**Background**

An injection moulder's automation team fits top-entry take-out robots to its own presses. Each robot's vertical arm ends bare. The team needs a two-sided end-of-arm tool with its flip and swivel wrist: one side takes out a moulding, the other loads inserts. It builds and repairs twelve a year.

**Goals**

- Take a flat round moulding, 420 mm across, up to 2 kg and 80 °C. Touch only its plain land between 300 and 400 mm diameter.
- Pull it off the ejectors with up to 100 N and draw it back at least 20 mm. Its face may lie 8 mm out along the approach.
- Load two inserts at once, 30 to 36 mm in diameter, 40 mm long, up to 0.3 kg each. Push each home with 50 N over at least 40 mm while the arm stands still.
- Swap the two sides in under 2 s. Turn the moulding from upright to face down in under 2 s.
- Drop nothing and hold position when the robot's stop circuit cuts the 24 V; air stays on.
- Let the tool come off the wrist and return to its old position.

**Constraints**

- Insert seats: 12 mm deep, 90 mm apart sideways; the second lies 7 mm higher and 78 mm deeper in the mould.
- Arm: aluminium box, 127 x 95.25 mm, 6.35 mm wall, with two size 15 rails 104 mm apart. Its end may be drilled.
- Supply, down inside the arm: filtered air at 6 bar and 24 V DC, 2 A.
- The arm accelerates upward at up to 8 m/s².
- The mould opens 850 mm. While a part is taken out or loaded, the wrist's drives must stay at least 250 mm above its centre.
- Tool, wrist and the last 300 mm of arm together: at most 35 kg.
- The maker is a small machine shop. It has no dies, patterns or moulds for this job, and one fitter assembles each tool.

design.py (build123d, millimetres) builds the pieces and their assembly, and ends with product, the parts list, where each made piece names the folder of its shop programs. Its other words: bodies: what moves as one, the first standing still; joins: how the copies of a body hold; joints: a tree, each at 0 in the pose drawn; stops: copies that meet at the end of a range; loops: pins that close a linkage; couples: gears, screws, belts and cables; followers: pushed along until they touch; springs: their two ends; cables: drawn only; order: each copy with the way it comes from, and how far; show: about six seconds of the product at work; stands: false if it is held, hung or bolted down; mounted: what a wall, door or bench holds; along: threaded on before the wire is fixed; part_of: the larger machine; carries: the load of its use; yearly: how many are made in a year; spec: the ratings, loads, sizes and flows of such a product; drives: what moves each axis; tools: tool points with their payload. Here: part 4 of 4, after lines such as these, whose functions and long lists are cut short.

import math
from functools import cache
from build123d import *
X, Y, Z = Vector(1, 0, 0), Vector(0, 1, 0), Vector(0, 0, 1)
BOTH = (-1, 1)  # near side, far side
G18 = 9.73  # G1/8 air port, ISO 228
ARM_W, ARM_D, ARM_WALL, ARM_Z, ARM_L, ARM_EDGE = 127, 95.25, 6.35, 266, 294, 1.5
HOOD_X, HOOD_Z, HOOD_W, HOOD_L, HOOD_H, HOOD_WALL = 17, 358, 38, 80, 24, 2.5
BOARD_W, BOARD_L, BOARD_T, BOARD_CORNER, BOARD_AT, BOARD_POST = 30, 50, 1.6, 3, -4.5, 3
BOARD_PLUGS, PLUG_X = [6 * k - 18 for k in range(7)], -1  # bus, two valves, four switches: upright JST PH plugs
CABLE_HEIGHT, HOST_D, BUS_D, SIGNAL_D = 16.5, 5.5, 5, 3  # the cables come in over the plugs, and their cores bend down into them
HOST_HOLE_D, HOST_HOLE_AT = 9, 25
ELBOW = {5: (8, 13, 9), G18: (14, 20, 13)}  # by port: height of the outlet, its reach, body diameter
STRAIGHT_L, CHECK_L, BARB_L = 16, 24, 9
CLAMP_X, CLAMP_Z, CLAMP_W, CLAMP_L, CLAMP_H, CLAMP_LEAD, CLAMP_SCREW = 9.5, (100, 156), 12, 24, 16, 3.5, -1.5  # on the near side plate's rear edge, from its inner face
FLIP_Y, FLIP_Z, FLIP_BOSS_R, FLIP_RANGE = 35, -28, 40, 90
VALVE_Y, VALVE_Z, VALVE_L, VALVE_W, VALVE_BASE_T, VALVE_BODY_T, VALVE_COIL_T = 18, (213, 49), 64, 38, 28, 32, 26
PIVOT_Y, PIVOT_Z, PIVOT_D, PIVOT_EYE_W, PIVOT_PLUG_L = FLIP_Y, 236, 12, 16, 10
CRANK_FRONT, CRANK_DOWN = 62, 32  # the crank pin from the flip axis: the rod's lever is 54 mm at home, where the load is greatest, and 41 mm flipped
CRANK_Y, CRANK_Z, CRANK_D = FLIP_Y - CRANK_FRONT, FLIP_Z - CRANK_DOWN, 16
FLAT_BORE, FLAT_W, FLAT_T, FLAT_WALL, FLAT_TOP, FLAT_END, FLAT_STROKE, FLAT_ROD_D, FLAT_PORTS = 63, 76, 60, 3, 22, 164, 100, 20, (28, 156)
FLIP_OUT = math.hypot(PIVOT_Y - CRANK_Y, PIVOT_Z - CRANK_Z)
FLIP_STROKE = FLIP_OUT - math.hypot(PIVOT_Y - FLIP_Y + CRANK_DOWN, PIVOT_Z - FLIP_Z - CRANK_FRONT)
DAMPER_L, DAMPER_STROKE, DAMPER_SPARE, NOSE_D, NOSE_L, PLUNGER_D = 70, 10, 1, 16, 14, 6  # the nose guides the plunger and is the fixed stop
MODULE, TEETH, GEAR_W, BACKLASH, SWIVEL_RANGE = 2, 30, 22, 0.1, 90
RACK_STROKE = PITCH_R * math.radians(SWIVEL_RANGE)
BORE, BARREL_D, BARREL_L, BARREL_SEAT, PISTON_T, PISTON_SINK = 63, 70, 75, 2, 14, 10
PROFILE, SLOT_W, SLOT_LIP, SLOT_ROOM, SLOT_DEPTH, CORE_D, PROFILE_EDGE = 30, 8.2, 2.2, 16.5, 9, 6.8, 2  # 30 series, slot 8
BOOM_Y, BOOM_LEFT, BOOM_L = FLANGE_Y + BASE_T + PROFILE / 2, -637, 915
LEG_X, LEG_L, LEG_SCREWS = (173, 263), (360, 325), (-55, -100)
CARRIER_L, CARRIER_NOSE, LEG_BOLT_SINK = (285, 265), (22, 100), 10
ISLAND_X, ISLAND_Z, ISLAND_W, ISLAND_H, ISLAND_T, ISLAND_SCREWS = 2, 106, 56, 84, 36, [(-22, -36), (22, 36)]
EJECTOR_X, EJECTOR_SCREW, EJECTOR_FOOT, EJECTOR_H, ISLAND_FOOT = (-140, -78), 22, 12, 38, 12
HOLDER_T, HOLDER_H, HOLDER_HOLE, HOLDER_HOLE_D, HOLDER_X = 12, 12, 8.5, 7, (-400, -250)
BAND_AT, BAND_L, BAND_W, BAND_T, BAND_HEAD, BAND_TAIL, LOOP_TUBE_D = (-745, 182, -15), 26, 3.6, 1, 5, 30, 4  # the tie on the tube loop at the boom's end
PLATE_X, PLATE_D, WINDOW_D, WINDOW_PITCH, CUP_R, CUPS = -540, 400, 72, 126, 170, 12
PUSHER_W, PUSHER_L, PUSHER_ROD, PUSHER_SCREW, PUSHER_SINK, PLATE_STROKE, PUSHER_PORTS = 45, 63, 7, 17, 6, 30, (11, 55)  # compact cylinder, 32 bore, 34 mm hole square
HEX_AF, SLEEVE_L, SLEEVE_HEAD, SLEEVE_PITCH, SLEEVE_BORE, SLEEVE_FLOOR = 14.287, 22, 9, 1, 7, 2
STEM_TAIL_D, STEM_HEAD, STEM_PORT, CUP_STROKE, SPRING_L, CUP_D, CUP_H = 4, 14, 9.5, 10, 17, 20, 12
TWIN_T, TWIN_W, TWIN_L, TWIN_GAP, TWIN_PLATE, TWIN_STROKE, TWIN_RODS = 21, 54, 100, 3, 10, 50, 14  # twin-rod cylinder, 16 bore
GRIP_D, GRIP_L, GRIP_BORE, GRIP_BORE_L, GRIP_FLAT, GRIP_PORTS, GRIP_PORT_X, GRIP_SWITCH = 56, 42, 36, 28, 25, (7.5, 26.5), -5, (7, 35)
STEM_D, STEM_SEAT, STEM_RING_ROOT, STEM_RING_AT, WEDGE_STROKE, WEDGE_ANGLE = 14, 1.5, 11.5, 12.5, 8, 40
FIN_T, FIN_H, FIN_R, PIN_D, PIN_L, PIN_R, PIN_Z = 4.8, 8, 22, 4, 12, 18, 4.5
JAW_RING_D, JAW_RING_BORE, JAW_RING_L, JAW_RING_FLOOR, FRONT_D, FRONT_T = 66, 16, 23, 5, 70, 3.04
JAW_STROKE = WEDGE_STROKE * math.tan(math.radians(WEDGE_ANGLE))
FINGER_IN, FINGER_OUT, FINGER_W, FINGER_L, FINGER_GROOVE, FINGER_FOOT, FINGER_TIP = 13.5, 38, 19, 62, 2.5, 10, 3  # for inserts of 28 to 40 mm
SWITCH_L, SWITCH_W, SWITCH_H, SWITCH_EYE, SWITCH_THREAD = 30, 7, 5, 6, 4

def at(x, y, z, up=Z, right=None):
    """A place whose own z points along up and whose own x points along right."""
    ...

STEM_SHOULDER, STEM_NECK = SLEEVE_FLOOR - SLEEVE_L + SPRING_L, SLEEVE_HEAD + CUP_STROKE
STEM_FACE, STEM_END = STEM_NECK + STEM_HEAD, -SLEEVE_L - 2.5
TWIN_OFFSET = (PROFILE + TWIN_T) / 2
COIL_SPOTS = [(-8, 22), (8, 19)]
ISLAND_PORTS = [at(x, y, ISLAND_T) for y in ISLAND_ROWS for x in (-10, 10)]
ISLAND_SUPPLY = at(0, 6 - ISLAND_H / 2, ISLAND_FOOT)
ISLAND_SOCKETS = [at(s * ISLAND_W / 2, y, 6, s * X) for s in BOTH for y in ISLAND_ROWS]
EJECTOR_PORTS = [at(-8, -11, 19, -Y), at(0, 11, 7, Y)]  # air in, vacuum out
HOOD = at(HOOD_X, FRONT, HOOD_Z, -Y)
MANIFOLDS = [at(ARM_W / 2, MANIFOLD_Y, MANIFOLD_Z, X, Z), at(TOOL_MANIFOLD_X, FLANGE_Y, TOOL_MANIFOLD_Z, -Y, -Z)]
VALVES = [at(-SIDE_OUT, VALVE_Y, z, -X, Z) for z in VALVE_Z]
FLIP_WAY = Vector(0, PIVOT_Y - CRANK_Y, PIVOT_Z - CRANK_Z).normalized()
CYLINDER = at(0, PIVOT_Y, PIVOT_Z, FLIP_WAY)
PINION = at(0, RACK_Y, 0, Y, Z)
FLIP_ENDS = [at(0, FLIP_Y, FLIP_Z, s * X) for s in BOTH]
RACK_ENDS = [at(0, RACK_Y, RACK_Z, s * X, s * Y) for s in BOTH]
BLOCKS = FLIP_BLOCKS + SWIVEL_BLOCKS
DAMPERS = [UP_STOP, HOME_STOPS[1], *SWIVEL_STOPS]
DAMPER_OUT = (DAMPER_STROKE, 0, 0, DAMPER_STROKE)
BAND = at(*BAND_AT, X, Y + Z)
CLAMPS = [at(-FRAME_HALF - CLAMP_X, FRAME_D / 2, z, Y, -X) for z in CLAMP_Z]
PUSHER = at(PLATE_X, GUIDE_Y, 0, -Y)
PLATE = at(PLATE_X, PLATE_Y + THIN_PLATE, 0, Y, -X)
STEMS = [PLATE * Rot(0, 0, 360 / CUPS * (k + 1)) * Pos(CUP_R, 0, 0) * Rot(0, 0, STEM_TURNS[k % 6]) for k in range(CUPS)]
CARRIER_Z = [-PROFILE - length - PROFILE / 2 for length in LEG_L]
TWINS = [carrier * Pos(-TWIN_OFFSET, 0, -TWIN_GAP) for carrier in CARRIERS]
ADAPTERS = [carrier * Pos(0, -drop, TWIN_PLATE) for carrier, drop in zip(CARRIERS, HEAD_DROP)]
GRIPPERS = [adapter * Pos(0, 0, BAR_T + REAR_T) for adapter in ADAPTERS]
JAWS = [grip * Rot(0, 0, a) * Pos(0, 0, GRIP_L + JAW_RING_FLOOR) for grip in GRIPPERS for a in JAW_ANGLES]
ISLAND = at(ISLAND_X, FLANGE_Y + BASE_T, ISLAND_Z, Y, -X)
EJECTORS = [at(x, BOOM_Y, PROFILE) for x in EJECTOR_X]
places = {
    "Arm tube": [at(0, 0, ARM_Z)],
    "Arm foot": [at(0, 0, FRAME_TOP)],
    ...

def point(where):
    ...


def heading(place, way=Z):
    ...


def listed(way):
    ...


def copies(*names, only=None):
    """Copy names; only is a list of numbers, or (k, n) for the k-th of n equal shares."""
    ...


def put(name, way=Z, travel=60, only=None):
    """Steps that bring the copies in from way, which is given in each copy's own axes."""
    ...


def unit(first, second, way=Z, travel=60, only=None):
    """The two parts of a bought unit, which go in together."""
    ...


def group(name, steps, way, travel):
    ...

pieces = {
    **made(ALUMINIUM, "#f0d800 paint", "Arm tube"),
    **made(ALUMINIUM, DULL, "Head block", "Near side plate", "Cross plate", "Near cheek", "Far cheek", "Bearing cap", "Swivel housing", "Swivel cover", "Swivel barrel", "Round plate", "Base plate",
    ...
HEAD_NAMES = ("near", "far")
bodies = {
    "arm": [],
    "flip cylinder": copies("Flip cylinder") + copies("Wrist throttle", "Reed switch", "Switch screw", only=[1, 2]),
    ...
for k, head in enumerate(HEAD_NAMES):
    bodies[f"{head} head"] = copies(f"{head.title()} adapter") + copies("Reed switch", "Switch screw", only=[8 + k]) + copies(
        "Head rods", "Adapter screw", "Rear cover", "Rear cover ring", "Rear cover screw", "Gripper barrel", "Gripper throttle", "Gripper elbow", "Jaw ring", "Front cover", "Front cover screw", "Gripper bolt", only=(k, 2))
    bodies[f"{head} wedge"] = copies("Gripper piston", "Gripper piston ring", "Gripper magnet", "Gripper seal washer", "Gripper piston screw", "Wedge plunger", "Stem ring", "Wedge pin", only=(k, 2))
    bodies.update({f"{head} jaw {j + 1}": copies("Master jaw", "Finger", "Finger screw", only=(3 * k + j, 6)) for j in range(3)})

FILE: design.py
def joint(name, kind, on, moves, where, axis, span, **more):
    return {"name": name, "type": kind, "on": on, "moves": moves, "at": point(where), "axis": listed(axis), "range": span, **more}


JAW_BODIES = [(head, f"{head} jaw {j + 1}", JAWS[3 * k + j]) for k, head in enumerate(HEAD_NAMES) for j in range(3)]
joints = [
    joint("flip", "hinge", "arm", "cradle", FLIP_ENDS[0], -X, [0, FLIP_RANGE]),
    joint("cylinder swing", "hinge", "arm", "flip cylinder", CYLINDER, -X, [-2.9, 3.6]),
    joint("cylinder stroke", "slide", "flip cylinder", "flip rod", CYLINDER * Pos(0, 0, -FLAT_END), FLIP_WAY, [0, FLIP_STROKE]),
    joint("swivel", "hinge", "cradle", "tool", PINION, -Y, [0, SWIVEL_RANGE]),
    joint("rack", "slide", "cradle", "rack", RACK_ENDS[0], X, [0, RACK_STROKE]),
    joint("plate stroke", "slide", "tool", "plate", PUSHER, -Y, [0, PLATE_STROKE]),
    *[joint(f"{head} slide", "slide", "tool", f"{head} head", twin, Y, [0, TWIN_STROKE]) for head, twin in zip(HEAD_NAMES, TWINS)],
    *[joint(f"{head} grip", "slide", f"{head} head", f"{head} wedge", grip, Y, [0, WEDGE_STROKE]) for head, grip in zip(HEAD_NAMES, GRIPPERS)],
    *[joint(name, "slide", f"{head} head", name, jaw, heading(jaw, X), [0, JAW_STROKE]) for head, name, jaw in JAW_BODIES],
    *[joint(f"cup {k + 1}", "slide", "plate", f"cup {k + 1}", stem, -Y, [0, CUP_STROKE]) for k, stem in enumerate(STEMS)],
    *[joint(f"damper {k + 1}", "slide", on, f"damper {k + 1}", p, heading(p), [out - DAMPER_STROKE, out + DAMPER_SPARE]) for k, (on, p, out) in enumerate(zip(("arm", "arm", "tool", "tool"), DAMPERS, DAMPER_OUT))],
]


def gripper_steps(k):
    head, mine = HEAD_NAMES[k], (k, 2)
    wedge = put("Wedge plunger", only=mine) + [{"put": copies("Stem ring", only=mine), "from": listed(-Y), "travel": 20}]
    wedge += put("Master jaw", X, 30, mine) + put("Wedge pin", Z, 20, mine)
    piston = put("Gripper piston", only=mine) + put("Gripper piston ring", -Z, 20, mine) + put("Gripper magnet", Z, 10, mine)
    cover = put("Rear cover", only=mine) + put("Rear cover ring", Z, 20, mine)
    return (put("Gripper barrel", only=mine) + put("Jaw ring", only=mine) + group(f"{head} wedge", wedge, Y, 70) + group(f"{head} piston", piston, -Y, 40) + put("Gripper seal washer", Z, 30, mine)
            + put("Gripper piston screw", only=mine) + group(f"{head} rear cover", cover, -Y, 20) + put("Rear cover screw", only=mine) + put("Front cover", only=mine) + put("Front cover screw", only=mine)
            + put("Gripper throttle", only=mine) + put("Gripper elbow", only=mine) + put("Reed switch", only=[8 + k]) + put("Switch screw", only=[8 + k]))


def head_steps(k):
    head, mine = HEAD_NAMES[k], (k, 2)
    return (put(f"{head.title()} carrier") + put("Cylinder nut", X, 130, mine) + put("Gusset nut", X, CARRIER_L[k], [2 + 2 * k]) + put("Holder nut", X, 30, [3 + k]) + put("Profile cap", only=mine)
            + put("Tube holder", Y, 20, [3 + k]) + put("Holder screw", only=[3 + k]) + unit("Head cylinder", "Head rods", -X, 30, mine) + put("Cylinder screw", only=mine)
            + put("Cylinder throttle", only=[3 + 2 * k, 4 + 2 * k]) + put("Reed switch", only=[6 + k]) + put("Switch screw", only=[6 + k]) + put(f"{head.title()} adapter") + put("Adapter screw", only=mine)
            + group(f"{head} gripper", gripper_steps(k), Y, 30) + put("Gripper bolt", Z, 90, mine) + put("Finger", only=mine) + put("Finger screw", Z, 70, mine))


def manifold_steps(k):
    mine = (k, 2)
    return group(f"manifold {k + 1}", put("Air manifold", only=mine) + put("Supply elbow", only=mine) + put(("Arm fitting", "Tool fitting")[k]) + put("Check fitting") * k, heading(MANIFOLDS[k]), 40) + put("Manifold screw", only=mine)


def cylinder_end_steps(k):
    mine, out = (k, 2), BOTH[k] * X
    piston = put("Swivel piston", only=mine) + put("Piston ring", only=mine) + put("Piston magnet", only=mine)
    cap = (put("End cap", only=mine) + put("End cap ring", -Z, 20, mine) + put("Stop screw", only=[2 + k]) + put("Seal nut", only=[6 + k])
           + put("Wrist throttle", only=[3 + k]) + put("Reed switch", only=[3 + k]) + put("Switch screw", only=[3 + k]))
    return (group(f"piston {k + 1}", piston, out, 30) + put("Piston seal washer", only=mine) + put("Piston screw", only=mine) + put("Swivel barrel", Z, 90, mine) + group(f"end cap {k + 1}", cap, out, 40)
            + put("Tie screw", Z, 100, mine))


def block_steps(n):
    """The n-th block with its dowels, its damper or stop screw and its lock nut, brought up to its plate."""
    mine = (n - 1, len(BLOCKS))
    stop = put("Stop screw", only=[1]) if n == 2 else unit("Damper", "Damper plunger", -Z, only=[max(n - 1, 1)])
    return group(f"stop {n}", put("Damper block", only=[n]) + put("Block dowel", Z, 20, mine) + stop + put("Seal nut", only=[n]), heading(BLOCKS[n - 1], -Y), 30)


def side_steps(k):
    mine, name = (k, 2), f"{HEAD_NAMES[k].title()} side plate"
    stops = block_steps(3) + put("Block screw", only=[5, 6]) if k else block_steps(1) + block_steps(2) + put("Block screw", only=[1, 2, 3, 4]) + put("Cable clamp") + put("Clamp screw")
    plate = put(name) + unit("Flip bearing outer", "Flip bearing inner", only=mine) + stops
    return put("Flip shim", only=mine) + group(name.lower(), plate, BOTH[k] * X, 50) + put("Side plate screw", only=mine)


CORNER = (X + Y).normalized()  # both tongues of a gusset enter their slots at once
SWIVEL_STEPS = (
    put("Swivel housing") + put("Rack bush") + put("Rack", Z, 170) + unit("Rear bearing outer", "Rear bearing inner", Z, 80)
    + group("pinion", put("Pinion shaft") + unit("Front bearing outer", "Front bearing inner") + put("Flange shim") + put("Key", Z, 20), Y, 80) + put("Swivel cover") + put("Cover screw")
    + put("Tool flange") + put("Flange washer") + put("Flange screw") + put("Tool dowel") + put("Far cheek", X) + put("Flip shaft", -Z)
    + group("stop bar", put("Stop bar") + put("Stop bar dowel", Z, 20) + put("Stop pin"), -X, 20) + put("Near cheek", -X) + put("Cheek screw") + put("Striker", Z, 20)
    + cylinder_end_steps(0) + cylinder_end_steps(1))
CYLINDER_STEPS = (
    unit("Flip cylinder", "Flip rod") + put("Rod nut", -Z, 30) + group("rod eye", put("Rod eye") + put("Eye bush"), -FLIP_WAY, 30) + put("Wrist throttle", only=[1, 2]) + put("Reed switch", only=[1, 2])
    + put("Switch screw", only=[1, 2]))
PLATE_STEPS = (
    put("Round plate") + put("Cup sleeve") + put("Sleeve nut") + put("Cup spring")
    + [step for n in range(1, CUPS + 1) for step in group(f"stem {n}", put("Cup stem", only=[n]) + put("Stem barb", Z, 10, [n]) + put("Suction cup", only=[n]), Y, 50)] + put("Stem clip", -X, 10)
    + [step for k in range(2) for step in group(f"star {k + 1}", put("Cup manifold", only=(k, 2)) + put("Manifold barb", Z, 10, (k, 2)), Y, 40)] + put("Manifold ring", -Z, 30) + put("Standoff", -Z, 30)
    + group("yoke", put("Yoke") + put("Guide rod", -Z, 20) + put("Rod screw", only=[1, 2]), -Y, 30) + put("Standoff nut") + put("Vacuum elbow"))
GUIDE_STEPS = (
    put("Guide plate") + unit("Plate cylinder", "Plate rod") + put("Plate cylinder screw") + put("Reed switch", only=[5]) + put("Switch screw", only=[5]) + put("Ball bush") + put("Bush screw"))
TOOL_STEPS = (
    put("Base plate") + block_steps(4) + block_steps(5) + put("Swivel block screw")
    + group("boom", put("Boom") + put("Boom nut", X, 400) + put("Ejector nut", X, 480) + put("Holder nut", X, 430, [1, 2]), Y, 20)
    + [step for k, name in enumerate(("Near leg", "Far leg")) for step in group(name.lower(), put(name) + put("Leg nut", X, 100, (k, 2)) + put("Gusset nut", X, 160, [1 + 2 * k]), Y, 20)]
    + put("Base screw") + manifold_steps(1) + unit("Valve island", "Bus plug") + put("Island screw") + put("Ejector") + put("Ejector screw") + put("Tube holder", Y, 20, [1, 2]) + put("Holder screw", only=[1, 2])
    + [step for k, head in enumerate(HEAD_NAMES) for step in group(f"{head} head", head_steps(k), -Z, 120)] + put("Leg bolt") + put("Near gusset", CORNER, 30) + put("Far gusset", CORNER, 30) + put("Gusset screw")
    + group("guide", GUIDE_STEPS, -Y, 30) + put("Guide plate screw") + put("Cylinder throttle", only=[1, 2]) + group("plate", PLATE_STEPS, Y, 190) + put("Tail bar") + put("Tail screw") + put("Rod screw", only=[3, 4]))
order = (
    [{"put": ["Arm tube-1"]}] + put("Arm foot", -Z, 70) + put("Foot screw") + put("Rail") + put("Rail screw") + put("Rail stop") + put("Rail stop screw") + put("Wall grommet", Z, 20) + put("Board spacer") + put("Junction board")
    + put("Board screw") + group("hood", put("Junction hood") + put("Grommet", -Z, 20), -Y, 30) + put("Hood screw") + manifold_steps(0)
    + group("head block", put("Head block") + put("Head block dowel") + put("Side plate dowel"), -Z, 20) + put("Head block screw") + group("flip cylinder", CYLINDER_STEPS, -Z, 40) + put("Pivot pin", Z, 130)
    + group("swivel", SWIVEL_STEPS, Y, 150) + [{"put": copies("Eye spacer"), "from": listed(-Z), "travel": 60}] + put("Crank pin", -Z, 120) + put("Crank screw")
    + side_steps(0) + side_steps(1) + put("Pivot plug") + put("Cross plate", -Z) + put("Cross plate screw")
    + put("Shaft washer") + put("Shaft screw") + put("Bearing cap") + put("Cap screw")
    + [step for k in range(2) for step in group(f"valve base {k + 1}", put("Valve base", only=(k, 2)) + put("Valve fitting", only=(k, 2)), -X, 30)] + put("Valve base screw")
    + unit("Wrist valve", "Wrist valve pilot") + put("Valve screw", Z, 70) + group("tool", TOOL_STEPS, Y, 60) + put("Tool screw") + [{"put": copies("Cable tie"), "in_place": "tied"}])


def joined(first, how, *second):
    firsts, seconds = copies(first), copies(*second)
    return [[a, seconds[k * len(seconds) // len(firsts)], how] for k, a in enumerate(firsts)]

def mouth(name, number, port=None):
    """Where a tube or lead leaves that copy; z points out."""
    place = places[name][number - 1]
    if port:
        return place * at(ELBOW[port][1] - 1, 0, ELBOW[port][0], X)
    if name == "Reed switch":
        return place * at(SWITCH_L - SWITCH_EYE, 0, SWITCH_H - 1.5, X)
    return place * Pos(0, 0, BARB_L if name.endswith("barb") else (CHECK_L if name == "Check fitting" else STRAIGHT_L) - 1)


def route(kind, start, end, **ways):
    """A cable from one mouth to another by the points on each body; a point's second half is its direction."""
    stations = [(body.replace("_", " ").strip(), p) for body, points in ways.items() for p in points]
    names = [name.replace("_", " ").strip() for name in ways]
    stations = [(names[0], (*start.position, *heading(start))), *stations, (names[-1], (*end.position, *heading(end, -Z)))]
    spot = [Vector(*p[:3]) for _, p in stations]
    along = lambda k: (spot[k + 1] - spot[k]).normalized() + (spot[k] - spot[k - 1]).normalized()
    return {"d": kind[0], "finish": kind[1], "through": [[body, point(spot[k]), listed((Vector(*p[3:]) if p[3:] else along(k)).normalized())] for k, (body, p) in enumerate(stations)]}


def from_board(k):
    """A junction board plug, and its cable's way out of the hood and down to the far side plate."""
    plug = HOOD * at(PLUG_X, BOARD_AT + BOARD_PLUGS[k], CABLE_HEIGHT, X)
    (_, y, z), out, bend = plug.position, HOOD_X + HOOD_W / 2 + 2, 16 + k
    return plug, [(out, y, z, *X), (out + bend, y, z - bend, *-Z), (70 + k, -56, 272), (79, 3 * k - 36, 225)]


def from_island(k, leg=None, lane=0):
    """A port of the valve island, and its tube's way along the back of the boom and down a leg."""
    port = ISLAND * ISLAND_PORTS[k]
    (x, y, z), high = port.position, 5 * k - 22
    way = [(x + 16, y + 16, z - 6), (90 + k, BEHIND + 6, high + 16), (135, BEHIND, high, *X)]
    return port, way + down_leg(leg, lane, high, BEHIND)


def from_socket(k, leg=None, lane=0):
    socket = ISLAND * ISLAND_SOCKETS[k]
    (x, y, z), high = socket.position, 4 * k - 8
    return socket, [(x + 18, y + 10, z - 10), (92 + 2 * k, BEHIND + 5, high + 24), (140, BEHIND + 5, high, *X)] + down_leg(leg, lane, high, BEHIND + 5)


def down_leg(leg, lane, high, y):
    return [] if leg is None else [(LEG_X[leg] + lane - 18, y, high, *X), (LEG_X[leg] + lane, y, high - 18, *-Z), (LEG_X[leg] + lane, y, CARRIER_Z[leg] + 110, *-Z)]


def through_duct(y, z, high):
    end = BOOM_LEFT + BOOM_L + 4
    return [(end - 15, BEHIND + 8, high, *X), (end + 16, BOOM_Y + y + 14, (high + z) / 2, *-Y), (end, BOOM_Y + y, z, *-X), (BOOM_LEFT - 2, BOOM_Y + y, z, *-X)]


def through_holders(s):
    return [(x + k * 8, BOOM_Y + s * HOLDER_HOLE, PROFILE + HOLDER_H / 2, *-X) for x, k in zip(HOLDER_X[::-1], (1, -1))]


def through_band(side, k):
    """The loop's way out lies in one end of the tie, its way back in the other."""
    return (*(BAND * Pos(side * (BAND_L / 2 - (k + 0.5) * LOOP_TUBE_D), 0, 0)).position, *X * -side)


def through_clamps():
    return [(*(clamp * Pos(CLAMP_LEAD, s * CLAMP_L / 2, CLAMP_H / 2)).position, *-Z) for clamp in CLAMPS[::-1] for s in (1, -1)]


def led(kind, source, end, first, **ways):
    """A cable from one of the sources above, on from there by more points."""
    start, way = source
    return route(kind, start, end, **{first: way + ways.pop(first, []), **ways})


def head_cables(k):
    head, x, z, (_, y, low) = f"{HEAD_NAMES[k]}_head", LEG_X[k], CARRIER_Z[k], GRIPPERS[k].position
    twin, tail = x + TWIN_OFFSET, BOOM_Y + CARRIER_NOSE[k] - CARRIER_L[k]
    slide = [led(AIR_4, from_island(4 * k + j, k, 4.5 * j - 7), mouth("Cylinder throttle", 3 + 2 * k + j, 5), "tool", tool=[(twin - 6, 220 + 13 * k, z + 64 + 6 * (j > k))] + [(twin, 180, z + 56)] * (j > k)) for j in range(2)]
    beside = [(x + 42, 214, z + 40), (x + 50, 174, z - 12), (x + 46, 186, z - 48)]  # a loop with slack for the slide
    grip = [led(AIR_4, from_island(4 * k + 2, k, 2), mouth("Gripper throttle", k + 1, 5), "tool", tool=beside, **{head: [(x + 22, y - 36, low - 26)]}),
            led(AIR_4, from_island(4 * k + 3, k, 6.5), mouth("Gripper elbow", k + 1, 5), "tool", tool=[(a + 5, b + 3, c) for a, b, c in beside], **{head: [(x + 46, y + 8, low - 22)]}),
            led(GREY_SIGNAL, from_socket(2 * k, k, -2), mouth("Reed switch", 8 + k), "tool", tool=[(a, b - 6, c) for a, b, c in beside], **{head: [(x + 16, y - 42, low - 22), (x - 6, y - 14, low - 31)]})]
    hole = (x + HOLDER_HOLE, tail + HOLDER_T + 8, z + BOTH[k] * (PROFILE + HOLDER_H) / 2, *-Y)
    forward = [(x + 21, 205, z + 72), (x + 24, 120, z + 56), (x + 20, 80, z + 10), (x + 19, tail + 70, z - 16)] if k == 0 else [(x + 20, 205, z + 72), (x + 17, 150, z + 36), (x + 11, 110, z + 21)]
    loop = ([(x + 6, -131, z - 14), (x + 2, -205, z - 9), (x + 2, -232, z - 24, *-Z), (x + 2, -163, z - 53), (x + 5, -59, z - 61), (x + 15, 38, z - 36)] if k == 0
            else [(x + 9, tail - 8, z + 21, *-Y), (x + 18, tail - 24, z + 8), (x + 22, tail, z - 6), (x + 24, 110, z - 22)])
    return slide + grip + [led(SIGNAL, from_socket(2 * k + 1, k, 2), mouth("Reed switch", 6 + k), "tool", tool=forward + [hole] + loop)]


def cup_tube(k):
    """From a nipple of a cup manifold to its stem, between the windows."""
    half, j = divmod(k, 6)
    way = [[(38, 156)], [(-29, 160)], [], [(-28, 90), (-62, 107)], [(15, 60), (-6, 15), (-55, 3)], [(75, 115)]][j]
    stem = 6 * half + (j + 1) % 6 + 1
    return route(VACUUM_4, mouth("Manifold barb", k + 1), mouth("Stem barb", stem), plate=[tuple((PLATE * Rot(0, 0, 180 * half) * Pos(u, v, 10)).position) for u, v in way], **{f"cup_{stem}": []})


AIR_8, AIR_6, AIR_4, VACUUM_6, VACUUM_4 = (8, "white plastic"), (6, "white plastic"), (4, "#eeeae6 plastic"), (6, "#9aa0a2 plastic"), (4, "#c8ccce plastic")
HOST, BUS, SIGNAL, GREY_SIGNAL = (HOST_D, "#9a9c9e rubber"), (BUS_D, "#9a9c9e rubber"), (SIGNAL_D, "black rubber"), (SIGNAL_D, "#9a9c9e rubber")
BEHIND, ARM_TOP = BOOM_Y + PROFILE / 2 + 3, ARM_Z + ARM_L
COIL_PLUGS = [valve * at(s * (VALVE_L / 2 + 10), COIL_SPOTS[0][0], VALVE_BASE_T + COIL_SPOTS[0][1], s * X) for s, valve in zip(BOTH, VALVES)]

# Supply: 24 V DC, 2 A, and filtered air at 6 bar, both from the host robot down the inside of the arm. The host's stop button cuts the 24 V and the
# valve outputs: both wrist valves centre and their check blocks lock flip and swivel, the closed-centre valves stop slides and plate, and the bistable
# valves and the open ejectors keep what they hold. If the air fails, check valves in the ejectors and in the island's supply fitting hold cups and grippers,
# and a pressure switch where the air enters the robot, on a host input, makes it lower its load.
# Junction board (1 A fuse): flip and swivel valves, two 2 W coils each, on four host outputs with flywheel diodes; four wrist reed switches on host
# inputs; 24 V and a two-wire bus to the valve island, 0.5 A.
# Valve island: closed-centre valves for the plate cylinder and two head cylinders, bistable ones for two grippers; five reed switches; two ejectors with their vacuum switches.
# Leads cross the flip on its axis; loops give the slack for swivel and slides. The ties that hold them to the profiles' slots are left out
cables = [
    route(AIR_8, at(10, -28, ARM_TOP, -Z), mouth("Supply elbow", 1, G18), arm=[(12, -29, 440, *-Z)]),
    route(HOST, at(-10, 0, ARM_TOP, -Z), HOOD * Pos(0, HOST_HOLE_AT, BOARD_POST + BOARD_T) * Rot(180, 0, 0), arm=[(8, -6, 420), (HOOD_X, -36, HOOD_Z + HOST_HOLE_AT, *-Y)]),
    route(AIR_8, mouth("Arm fitting", 1), mouth("Valve fitting", 2), arm=[(96, -88, 306), (114, -80, 255), (98, -52, 195), (80, 5, 178), (66, 80, 215), (0, 128, 246), (-68, 104, 222)]),
    route(AIR_8, mouth("Arm fitting", 2), mouth("Valve fitting", 5), arm=[(103, -87, 326), (124, -80, 272), (104, -58, 192), (86, -10, 155), (74, 70, 176), (0, 128, 186), (-78, 122, 160), (-92, 104, 85)]),
    route(AIR_8, mouth("Arm fitting", 3), mouth("Supply elbow", 2, G18), arm=[(106, -89, 348), (134, -84, 296), (122, -74, 225), (92, -50, 153), (90, -28, 90)],
          cradle=[(146, 4, 10), (176, 38, -42), (150, 92, -82), (60, 128, -83), (-10, 150, -84)], tool=[(-75, 160, -62)]),
    route(AIR_8, mouth("Valve fitting", 3), mouth("Wrist throttle", 1, G18), arm=[(-55, 104, 230), (15, 126, 216)], flip_cylinder=[(52, 102, 203)]),
    route(AIR_8, mouth("Valve fitting", 1), mouth("Wrist throttle", 2, G18), arm=[(-56, 94, 190)], flip_cylinder=[(-12, 84, 166), (0, 58, 126)]),
    route(AIR_8, mouth("Valve fitting", 6), mouth("Wrist throttle", 3, G18), arm=[(-112, 86, 74), (-175, 100, 52)], cradle=[(-216, 106, 0), (-218, 84, -46), (-186, 62, -59)]),
    route(AIR_8, mouth("Valve fitting", 4), mouth("Wrist throttle", 4, G18), arm=[(-112, 84, 38), (-170, 98, 30)], cradle=[(-206, 114, -20), (-184, 108, -76), (-100, 104, -82), (60, 88, -82), (112, 62, -70), (146, 64, -58)]),
    route(AIR_6, mouth("Tool fitting", 1), EJECTORS[0] * EJECTOR_PORTS[0], tool=[(-88, 159, 42), (-104, 155, 64), (-138, 160, 56)]),
    route(AIR_6, mouth("Tool fitting", 2), EJECTORS[1] * EJECTOR_PORTS[0], tool=[(-88, 153, 24), (-86, 162, 46)]),
    route(AIR_6, mouth("Check fitting", 1), ISLAND * ISLAND_SUPPLY, tool=[(-74, 160, 6), (-68, 162, 66), (-66, 190, 92), (-42, 222, 82), (ISLAND_X - 18, 226, 71), (ISLAND_X, 206, 70, *-Y)]),
    route(VACUUM_6, EJECTORS[0] * EJECTOR_PORTS[1], mouth("Vacuum elbow", 1, 5), tool=[(-162, 224, 36), (-204, 211, 36), *through_holders(1), (-446, 220, 22), (-462, 232, -40)], plate=[(-486, 250, -108)]),
    route(VACUUM_6, EJECTORS[1] * EJECTOR_PORTS[1], mouth("Vacuum elbow", 2, 5), tool=[(-102, 228, 38), (-160, 226, 43), (-206, 196, 41), *through_holders(-1), (-446, 190, 50)], plate=[(-484, 240, 108)]),
    *[cup_tube(k) for k in range(CUPS)],
    *[led(AIR_4, from_island(8 + k), mouth("Cylinder throttle", 1 + k, 5), "tool", tool=through_duct(-2, 2.5 - 5 * k, 18 + 5 * k)
          + [(-700, 191, 4 - 4 * k), through_band(1, k), (-800, 192, -20 - 3 * k), (-846, 186, -38), (-818, 170, -46 + 2 * k), through_band(-1, k), (-650, 160 - 20 * k, 18), (-592, 158 - 42 * k, 34)]) for k in range(2)],
    led(GREY_SIGNAL, from_socket(4), mouth("Reed switch", 5), "tool", tool=through_duct(3, 0, 8) + [(-655, 182, 8), (-640, 160, 28), (-585, 113, 46), (-552, 107, 28)]),
    *head_cables(0),
    *head_cables(1),
    *[route(GREY_SIGNAL, e * Pos(8, 0, EJECTOR_H + 4), ISLAND * ISLAND_SOCKETS[7 - k], tool=[(EJECTOR_X[k] + 26, 191, 100 - 8 * k)]) for k, e in enumerate(EJECTORS)],
    led(BUS, from_board(0), places["Bus plug"][0] * Pos(0, 0, 30), "arm", arm=[(84, -10, 130), (90, 0, 20), (94, 22, -26)], cradle=[(96, 54, -16), (102, 76, 22), (158, 108, 78), (176, 132, 138), (140, 140, 166), (100, 148, 146)],
        tool=[(70, 166, 146), (46, 190, 182), (ISLAND_X + 20, 193, 204)]),
    led(SIGNAL, from_board(1), COIL_PLUGS[0], "arm", arm=[(77, -38, 192), (55, -44, 176), (-60, -44, 172), (-100, -26, 156), (-119, 0, 155)]),
    led(GREY_SIGNAL, from_board(2), COIL_PLUGS[1], "arm", arm=[(78, -37, 188), (55, -44, 173), (-60, -44, 169), (-100, -24, 148), (-118, 6, 118)]),
    led(SIGNAL, from_board(3), mouth("Reed switch", 1), "arm", arm=[(78, -34, 150), (90, -45, 104), (131, -45, 86), (155, -45, 106), (112, -48, 152), (55, -49, 174)], flip_cylinder=[(34, -36, 196), (19, -19, 213), (7, -10, 218)]),
    led(GREY_SIGNAL, from_board(4), mouth("Reed switch", 2), "arm", arm=[(78, 14, 190), (70, 52, 182)], flip_cylinder=[(38, 66, 172), (23, 52, 138)]),
    led(GREY_SIGNAL, from_board(5), mouth("Reed switch", 3), "arm", arm=[(80, 20, 196), (64, 68, 184), (-30, 68, 182), (-58, 56, 184), *through_clamps(), (-68, 48, 50), (-74, 51, 21), (-85, 41, 6), (-84, 34, -24)],
        cradle=[(-84, 54, -32), (-84, 68, -8), (-82, 100, 8)]),
    led(GREY_SIGNAL, from_board(6), mouth("Reed switch", 4), "arm", arm=[(78, 0, 130), (83, 14, 20), (84, 28, -26)], cradle=[(84, 54, -26), (84, 72, 0), (84, 102, 6)]),
]


def passage(bar, bore, inlet, outlet):
    return {"of": "air", "bar": bar, "bore": bore, "in": point(inlet * Pos(0, 0, -1.5)), "out": point(outlet * Pos(0, 0, -1.5))}


def air_drive(joint_name, by, area, speed, lever=1):
    """Peak is the stall force of the supply on that piston area, or its torque on a lever in metres; seals and guides take the rest."""
    peak = BAR / 10 * area * lever
    return {"joint": joint_name, "by": by, "rated": math.floor(EFFICIENCY * peak), "peak": math.floor(peak), "speed": speed}


def bore_area(bore, rod=0):
    return math.pi / 4 * (bore**2 - rod**2)


BAR, EFFICIENCY, SWING_SECONDS = 6, 0.85, 1.5
FLIP_LEVER = CRANK_DOWN * (PIVOT_Z - FLIP_Z) / (FLIP_OUT - FLIP_STROKE) / 1000  # the shortest, at 90 degrees: the drive is rated where it is weakest
drives = [
    air_drive("flip", ["Flip cylinder-1", "Flip rod-1"], bore_area(FLAT_BORE, FLAT_ROD_D), FLIP_RANGE / SWING_SECONDS, FLIP_LEVER),
    air_drive("rack", ["Swivel barrel-2", "Swivel piston-2"], bore_area(BORE), round(RACK_STROKE / SWING_SECONDS)),  # 56 N m at the swivel; barrel and piston 1 drive it back
    air_drive("plate stroke", ["Plate cylinder-1", "Plate rod-1"], bore_area(32, 16), 150),
    *[air_drive(f"{head} slide", copies("Head cylinder", "Head rods", only=[k + 1]), 2 * bore_area(16, 8), 200) for k, head in enumerate(HEAD_NAMES)],
    *[air_drive(f"{head} grip", copies("Gripper barrel", "Gripper piston", only=[k + 1]), bore_area(GRIP_BORE, STEM_D), 80) for k, head in enumerate(HEAD_NAMES)]]

product = {
    "name": "Two-sided end-of-arm tool on a take-out robot's wrist",
    "yearly": 12,
    "part_of": "take-out robot of an injection moulding machine",
    "stands": False,
    "mounted": ["Arm tube-1"],  # the host's three linear axes, which carry the arm
    "pieces": pieces,
    "bodies": bodies,
    "joins": (joined("Head block dowel", "press", "Head block") + joined("Side plate dowel", "press", "Head block") + joined("Tool dowel", "press", "Tool flange") + joined("Eye bush", "press", "Rod eye")
              + joined("Block dowel", "press", "Damper block") + joined("Stop bar dowel", "press", "Stop bar") + joined("Stop pin", "press", "Stop bar")
              + joined("Rack bush", "press", "Swivel housing") + joined("Wedge pin", "press", "Wedge plunger") + joined("Profile cap", "press", "Near carrier", "Far carrier")
              + joined("Piston magnet", "glue", "Swivel piston") + joined("Gripper magnet", "glue", "Gripper piston")),
    "joints": joints,
    "stops": [{"joint": "flip", "at": 0, "between": ["Striker-1", "Stop screw-1"]}, {"joint": "flip", "at": FLIP_RANGE, "between": ["Striker-2", "Damper-1"]},
              {"joint": "swivel", "at": 0, "between": ["Damper-3", "Stop pin-1"]}, {"joint": "swivel", "at": SWIVEL_RANGE, "between": ["Damper-4", "Stop pin-1"]}],
    "loops": [{"between": ["flip rod", "cradle"], "at": point((0, CRANK_Y, CRANK_Z)), "axis": listed(X)}]
    + [{"between": [name, f"{head} wedge"], "type": "slot", "at": point(jaw * Pos(PIN_R, 0, PIN_Z)), "axis": listed(heading(jaw, Y)), "along": listed(heading(jaw, Vector(-JAW_STROKE, 0, WEDGE_STROKE).normalized()))}
       for head, name, jaw in JAW_BODIES],
    "couples": [{"follows": "swivel", "drive": "rack", "ratio": SWIVEL_RANGE / RACK_STROKE, "between": ["Pinion shaft-1", "Rack-1"]}],
    "followers": [{"joint": f"damper {k + 1}", "between": [f"Damper plunger-{k + 1}", hit], "toward": -1} for k, hit in enumerate(("Striker-2", "Striker-3", "Stop pin-1", "Stop pin-1"))],
    "springs": [{"copy": f"Cup spring-{k + 1}", "from": ["plate", point(stem * Pos(0, 0, SLEEVE_FLOOR - SLEEVE_L))], "to": [f"cup {k + 1}", point(stem * Pos(0, 0, STEM_SHOULDER))]} for k, stem in enumerate(STEMS)],
    "drives": drives,
    "tools": [{"on": "Round plate-1", "at": point(PLATE * Pos(0, 0, STEM_FACE + CUP_H)), "payload_kg": 2}]
    + [{"on": f"Front cover-{k + 1}", "at": point(grip * Pos(0, 0, GRIP_L + JAW_RING_L + FINGER_L)), "payload_kg": 0.3} for k, grip in enumerate(GRIPPERS)],
    "cables": cables,  # the air and vacuum tubes stand among them, and end in push-in fittings or on barbs
    "order": order,
    "show": [
        {"move": {"near slide": TWIN_STROKE, "far slide": TWIN_STROKE}, "seconds": 0.4},
        {"move": {"near grip": WEDGE_STROKE, "far grip": WEDGE_STROKE}, "seconds": 0.3},
        {"move": {"near slide": 0, "far slide": 0, "plate stroke": PLATE_STROKE}, "seconds": 0.4},
        {"move": {"rack": RACK_STROKE}, "seconds": SWING_SECONDS},
        {"move": {"plate stroke": 0, **{f"cup {n}": CUP_STROKE * 0.8 for n in range(1, CUPS + 1)}}, "seconds": 0.4},
        {"move": {"plate stroke": PLATE_STROKE, **{f"cup {n}": 0 for n in range(1, CUPS + 1)}}, "seconds": 0.3},
        {"move": {"flip": FLIP_RANGE}, "seconds": SWING_SECONDS},
        {"move": {"flip": 0, "rack": 0, "plate stroke": 0, "near grip": 0, "far grip": 0}, "seconds": SWING_SECONDS}],
    "carries": [{"on": ["Round plate-1"], "newtons": 20}],
    "spec": {
        "grams": 29000,
        "volts": 24,
        "loads": [{"in": "Swivel barrel-1", "bar": BAR}, {"in": "Gripper barrel-1", "bar": BAR},
                  {"on": "Far adapter-1", "newtons": 240, "way": listed(-Y), "at": point(ADAPTERS[1])},  # a stalled slide; past 160 N the flip gives way, which spares the mould
                  {"on": "Round plate-1", "newtons": 360, "way": listed(-Y), "at": point(PLATE)}],
        "work": [{"drive": "near grip", "by": "fluid", "out": "near jaw 1", "travel": round(JAW_STROKE, 1), "newtons": 70, "rated": drives[-1]["rated"]}],  # on an insert that sits on the fingers' shoulders
        "flows": [passage(BAR, 5, mouth("Supply elbow", 1, G18), mouth("Arm fitting", 1)), passage(0.8, 1.5, mouth("Vacuum elbow", 1, 5), mouth("Manifold barb", 1)),
                  passage(0.8, 1.5, mouth("Stem barb", 1), places["Suction cup"][0] * Pos(0, 0, CUP_H - 4))]},
}
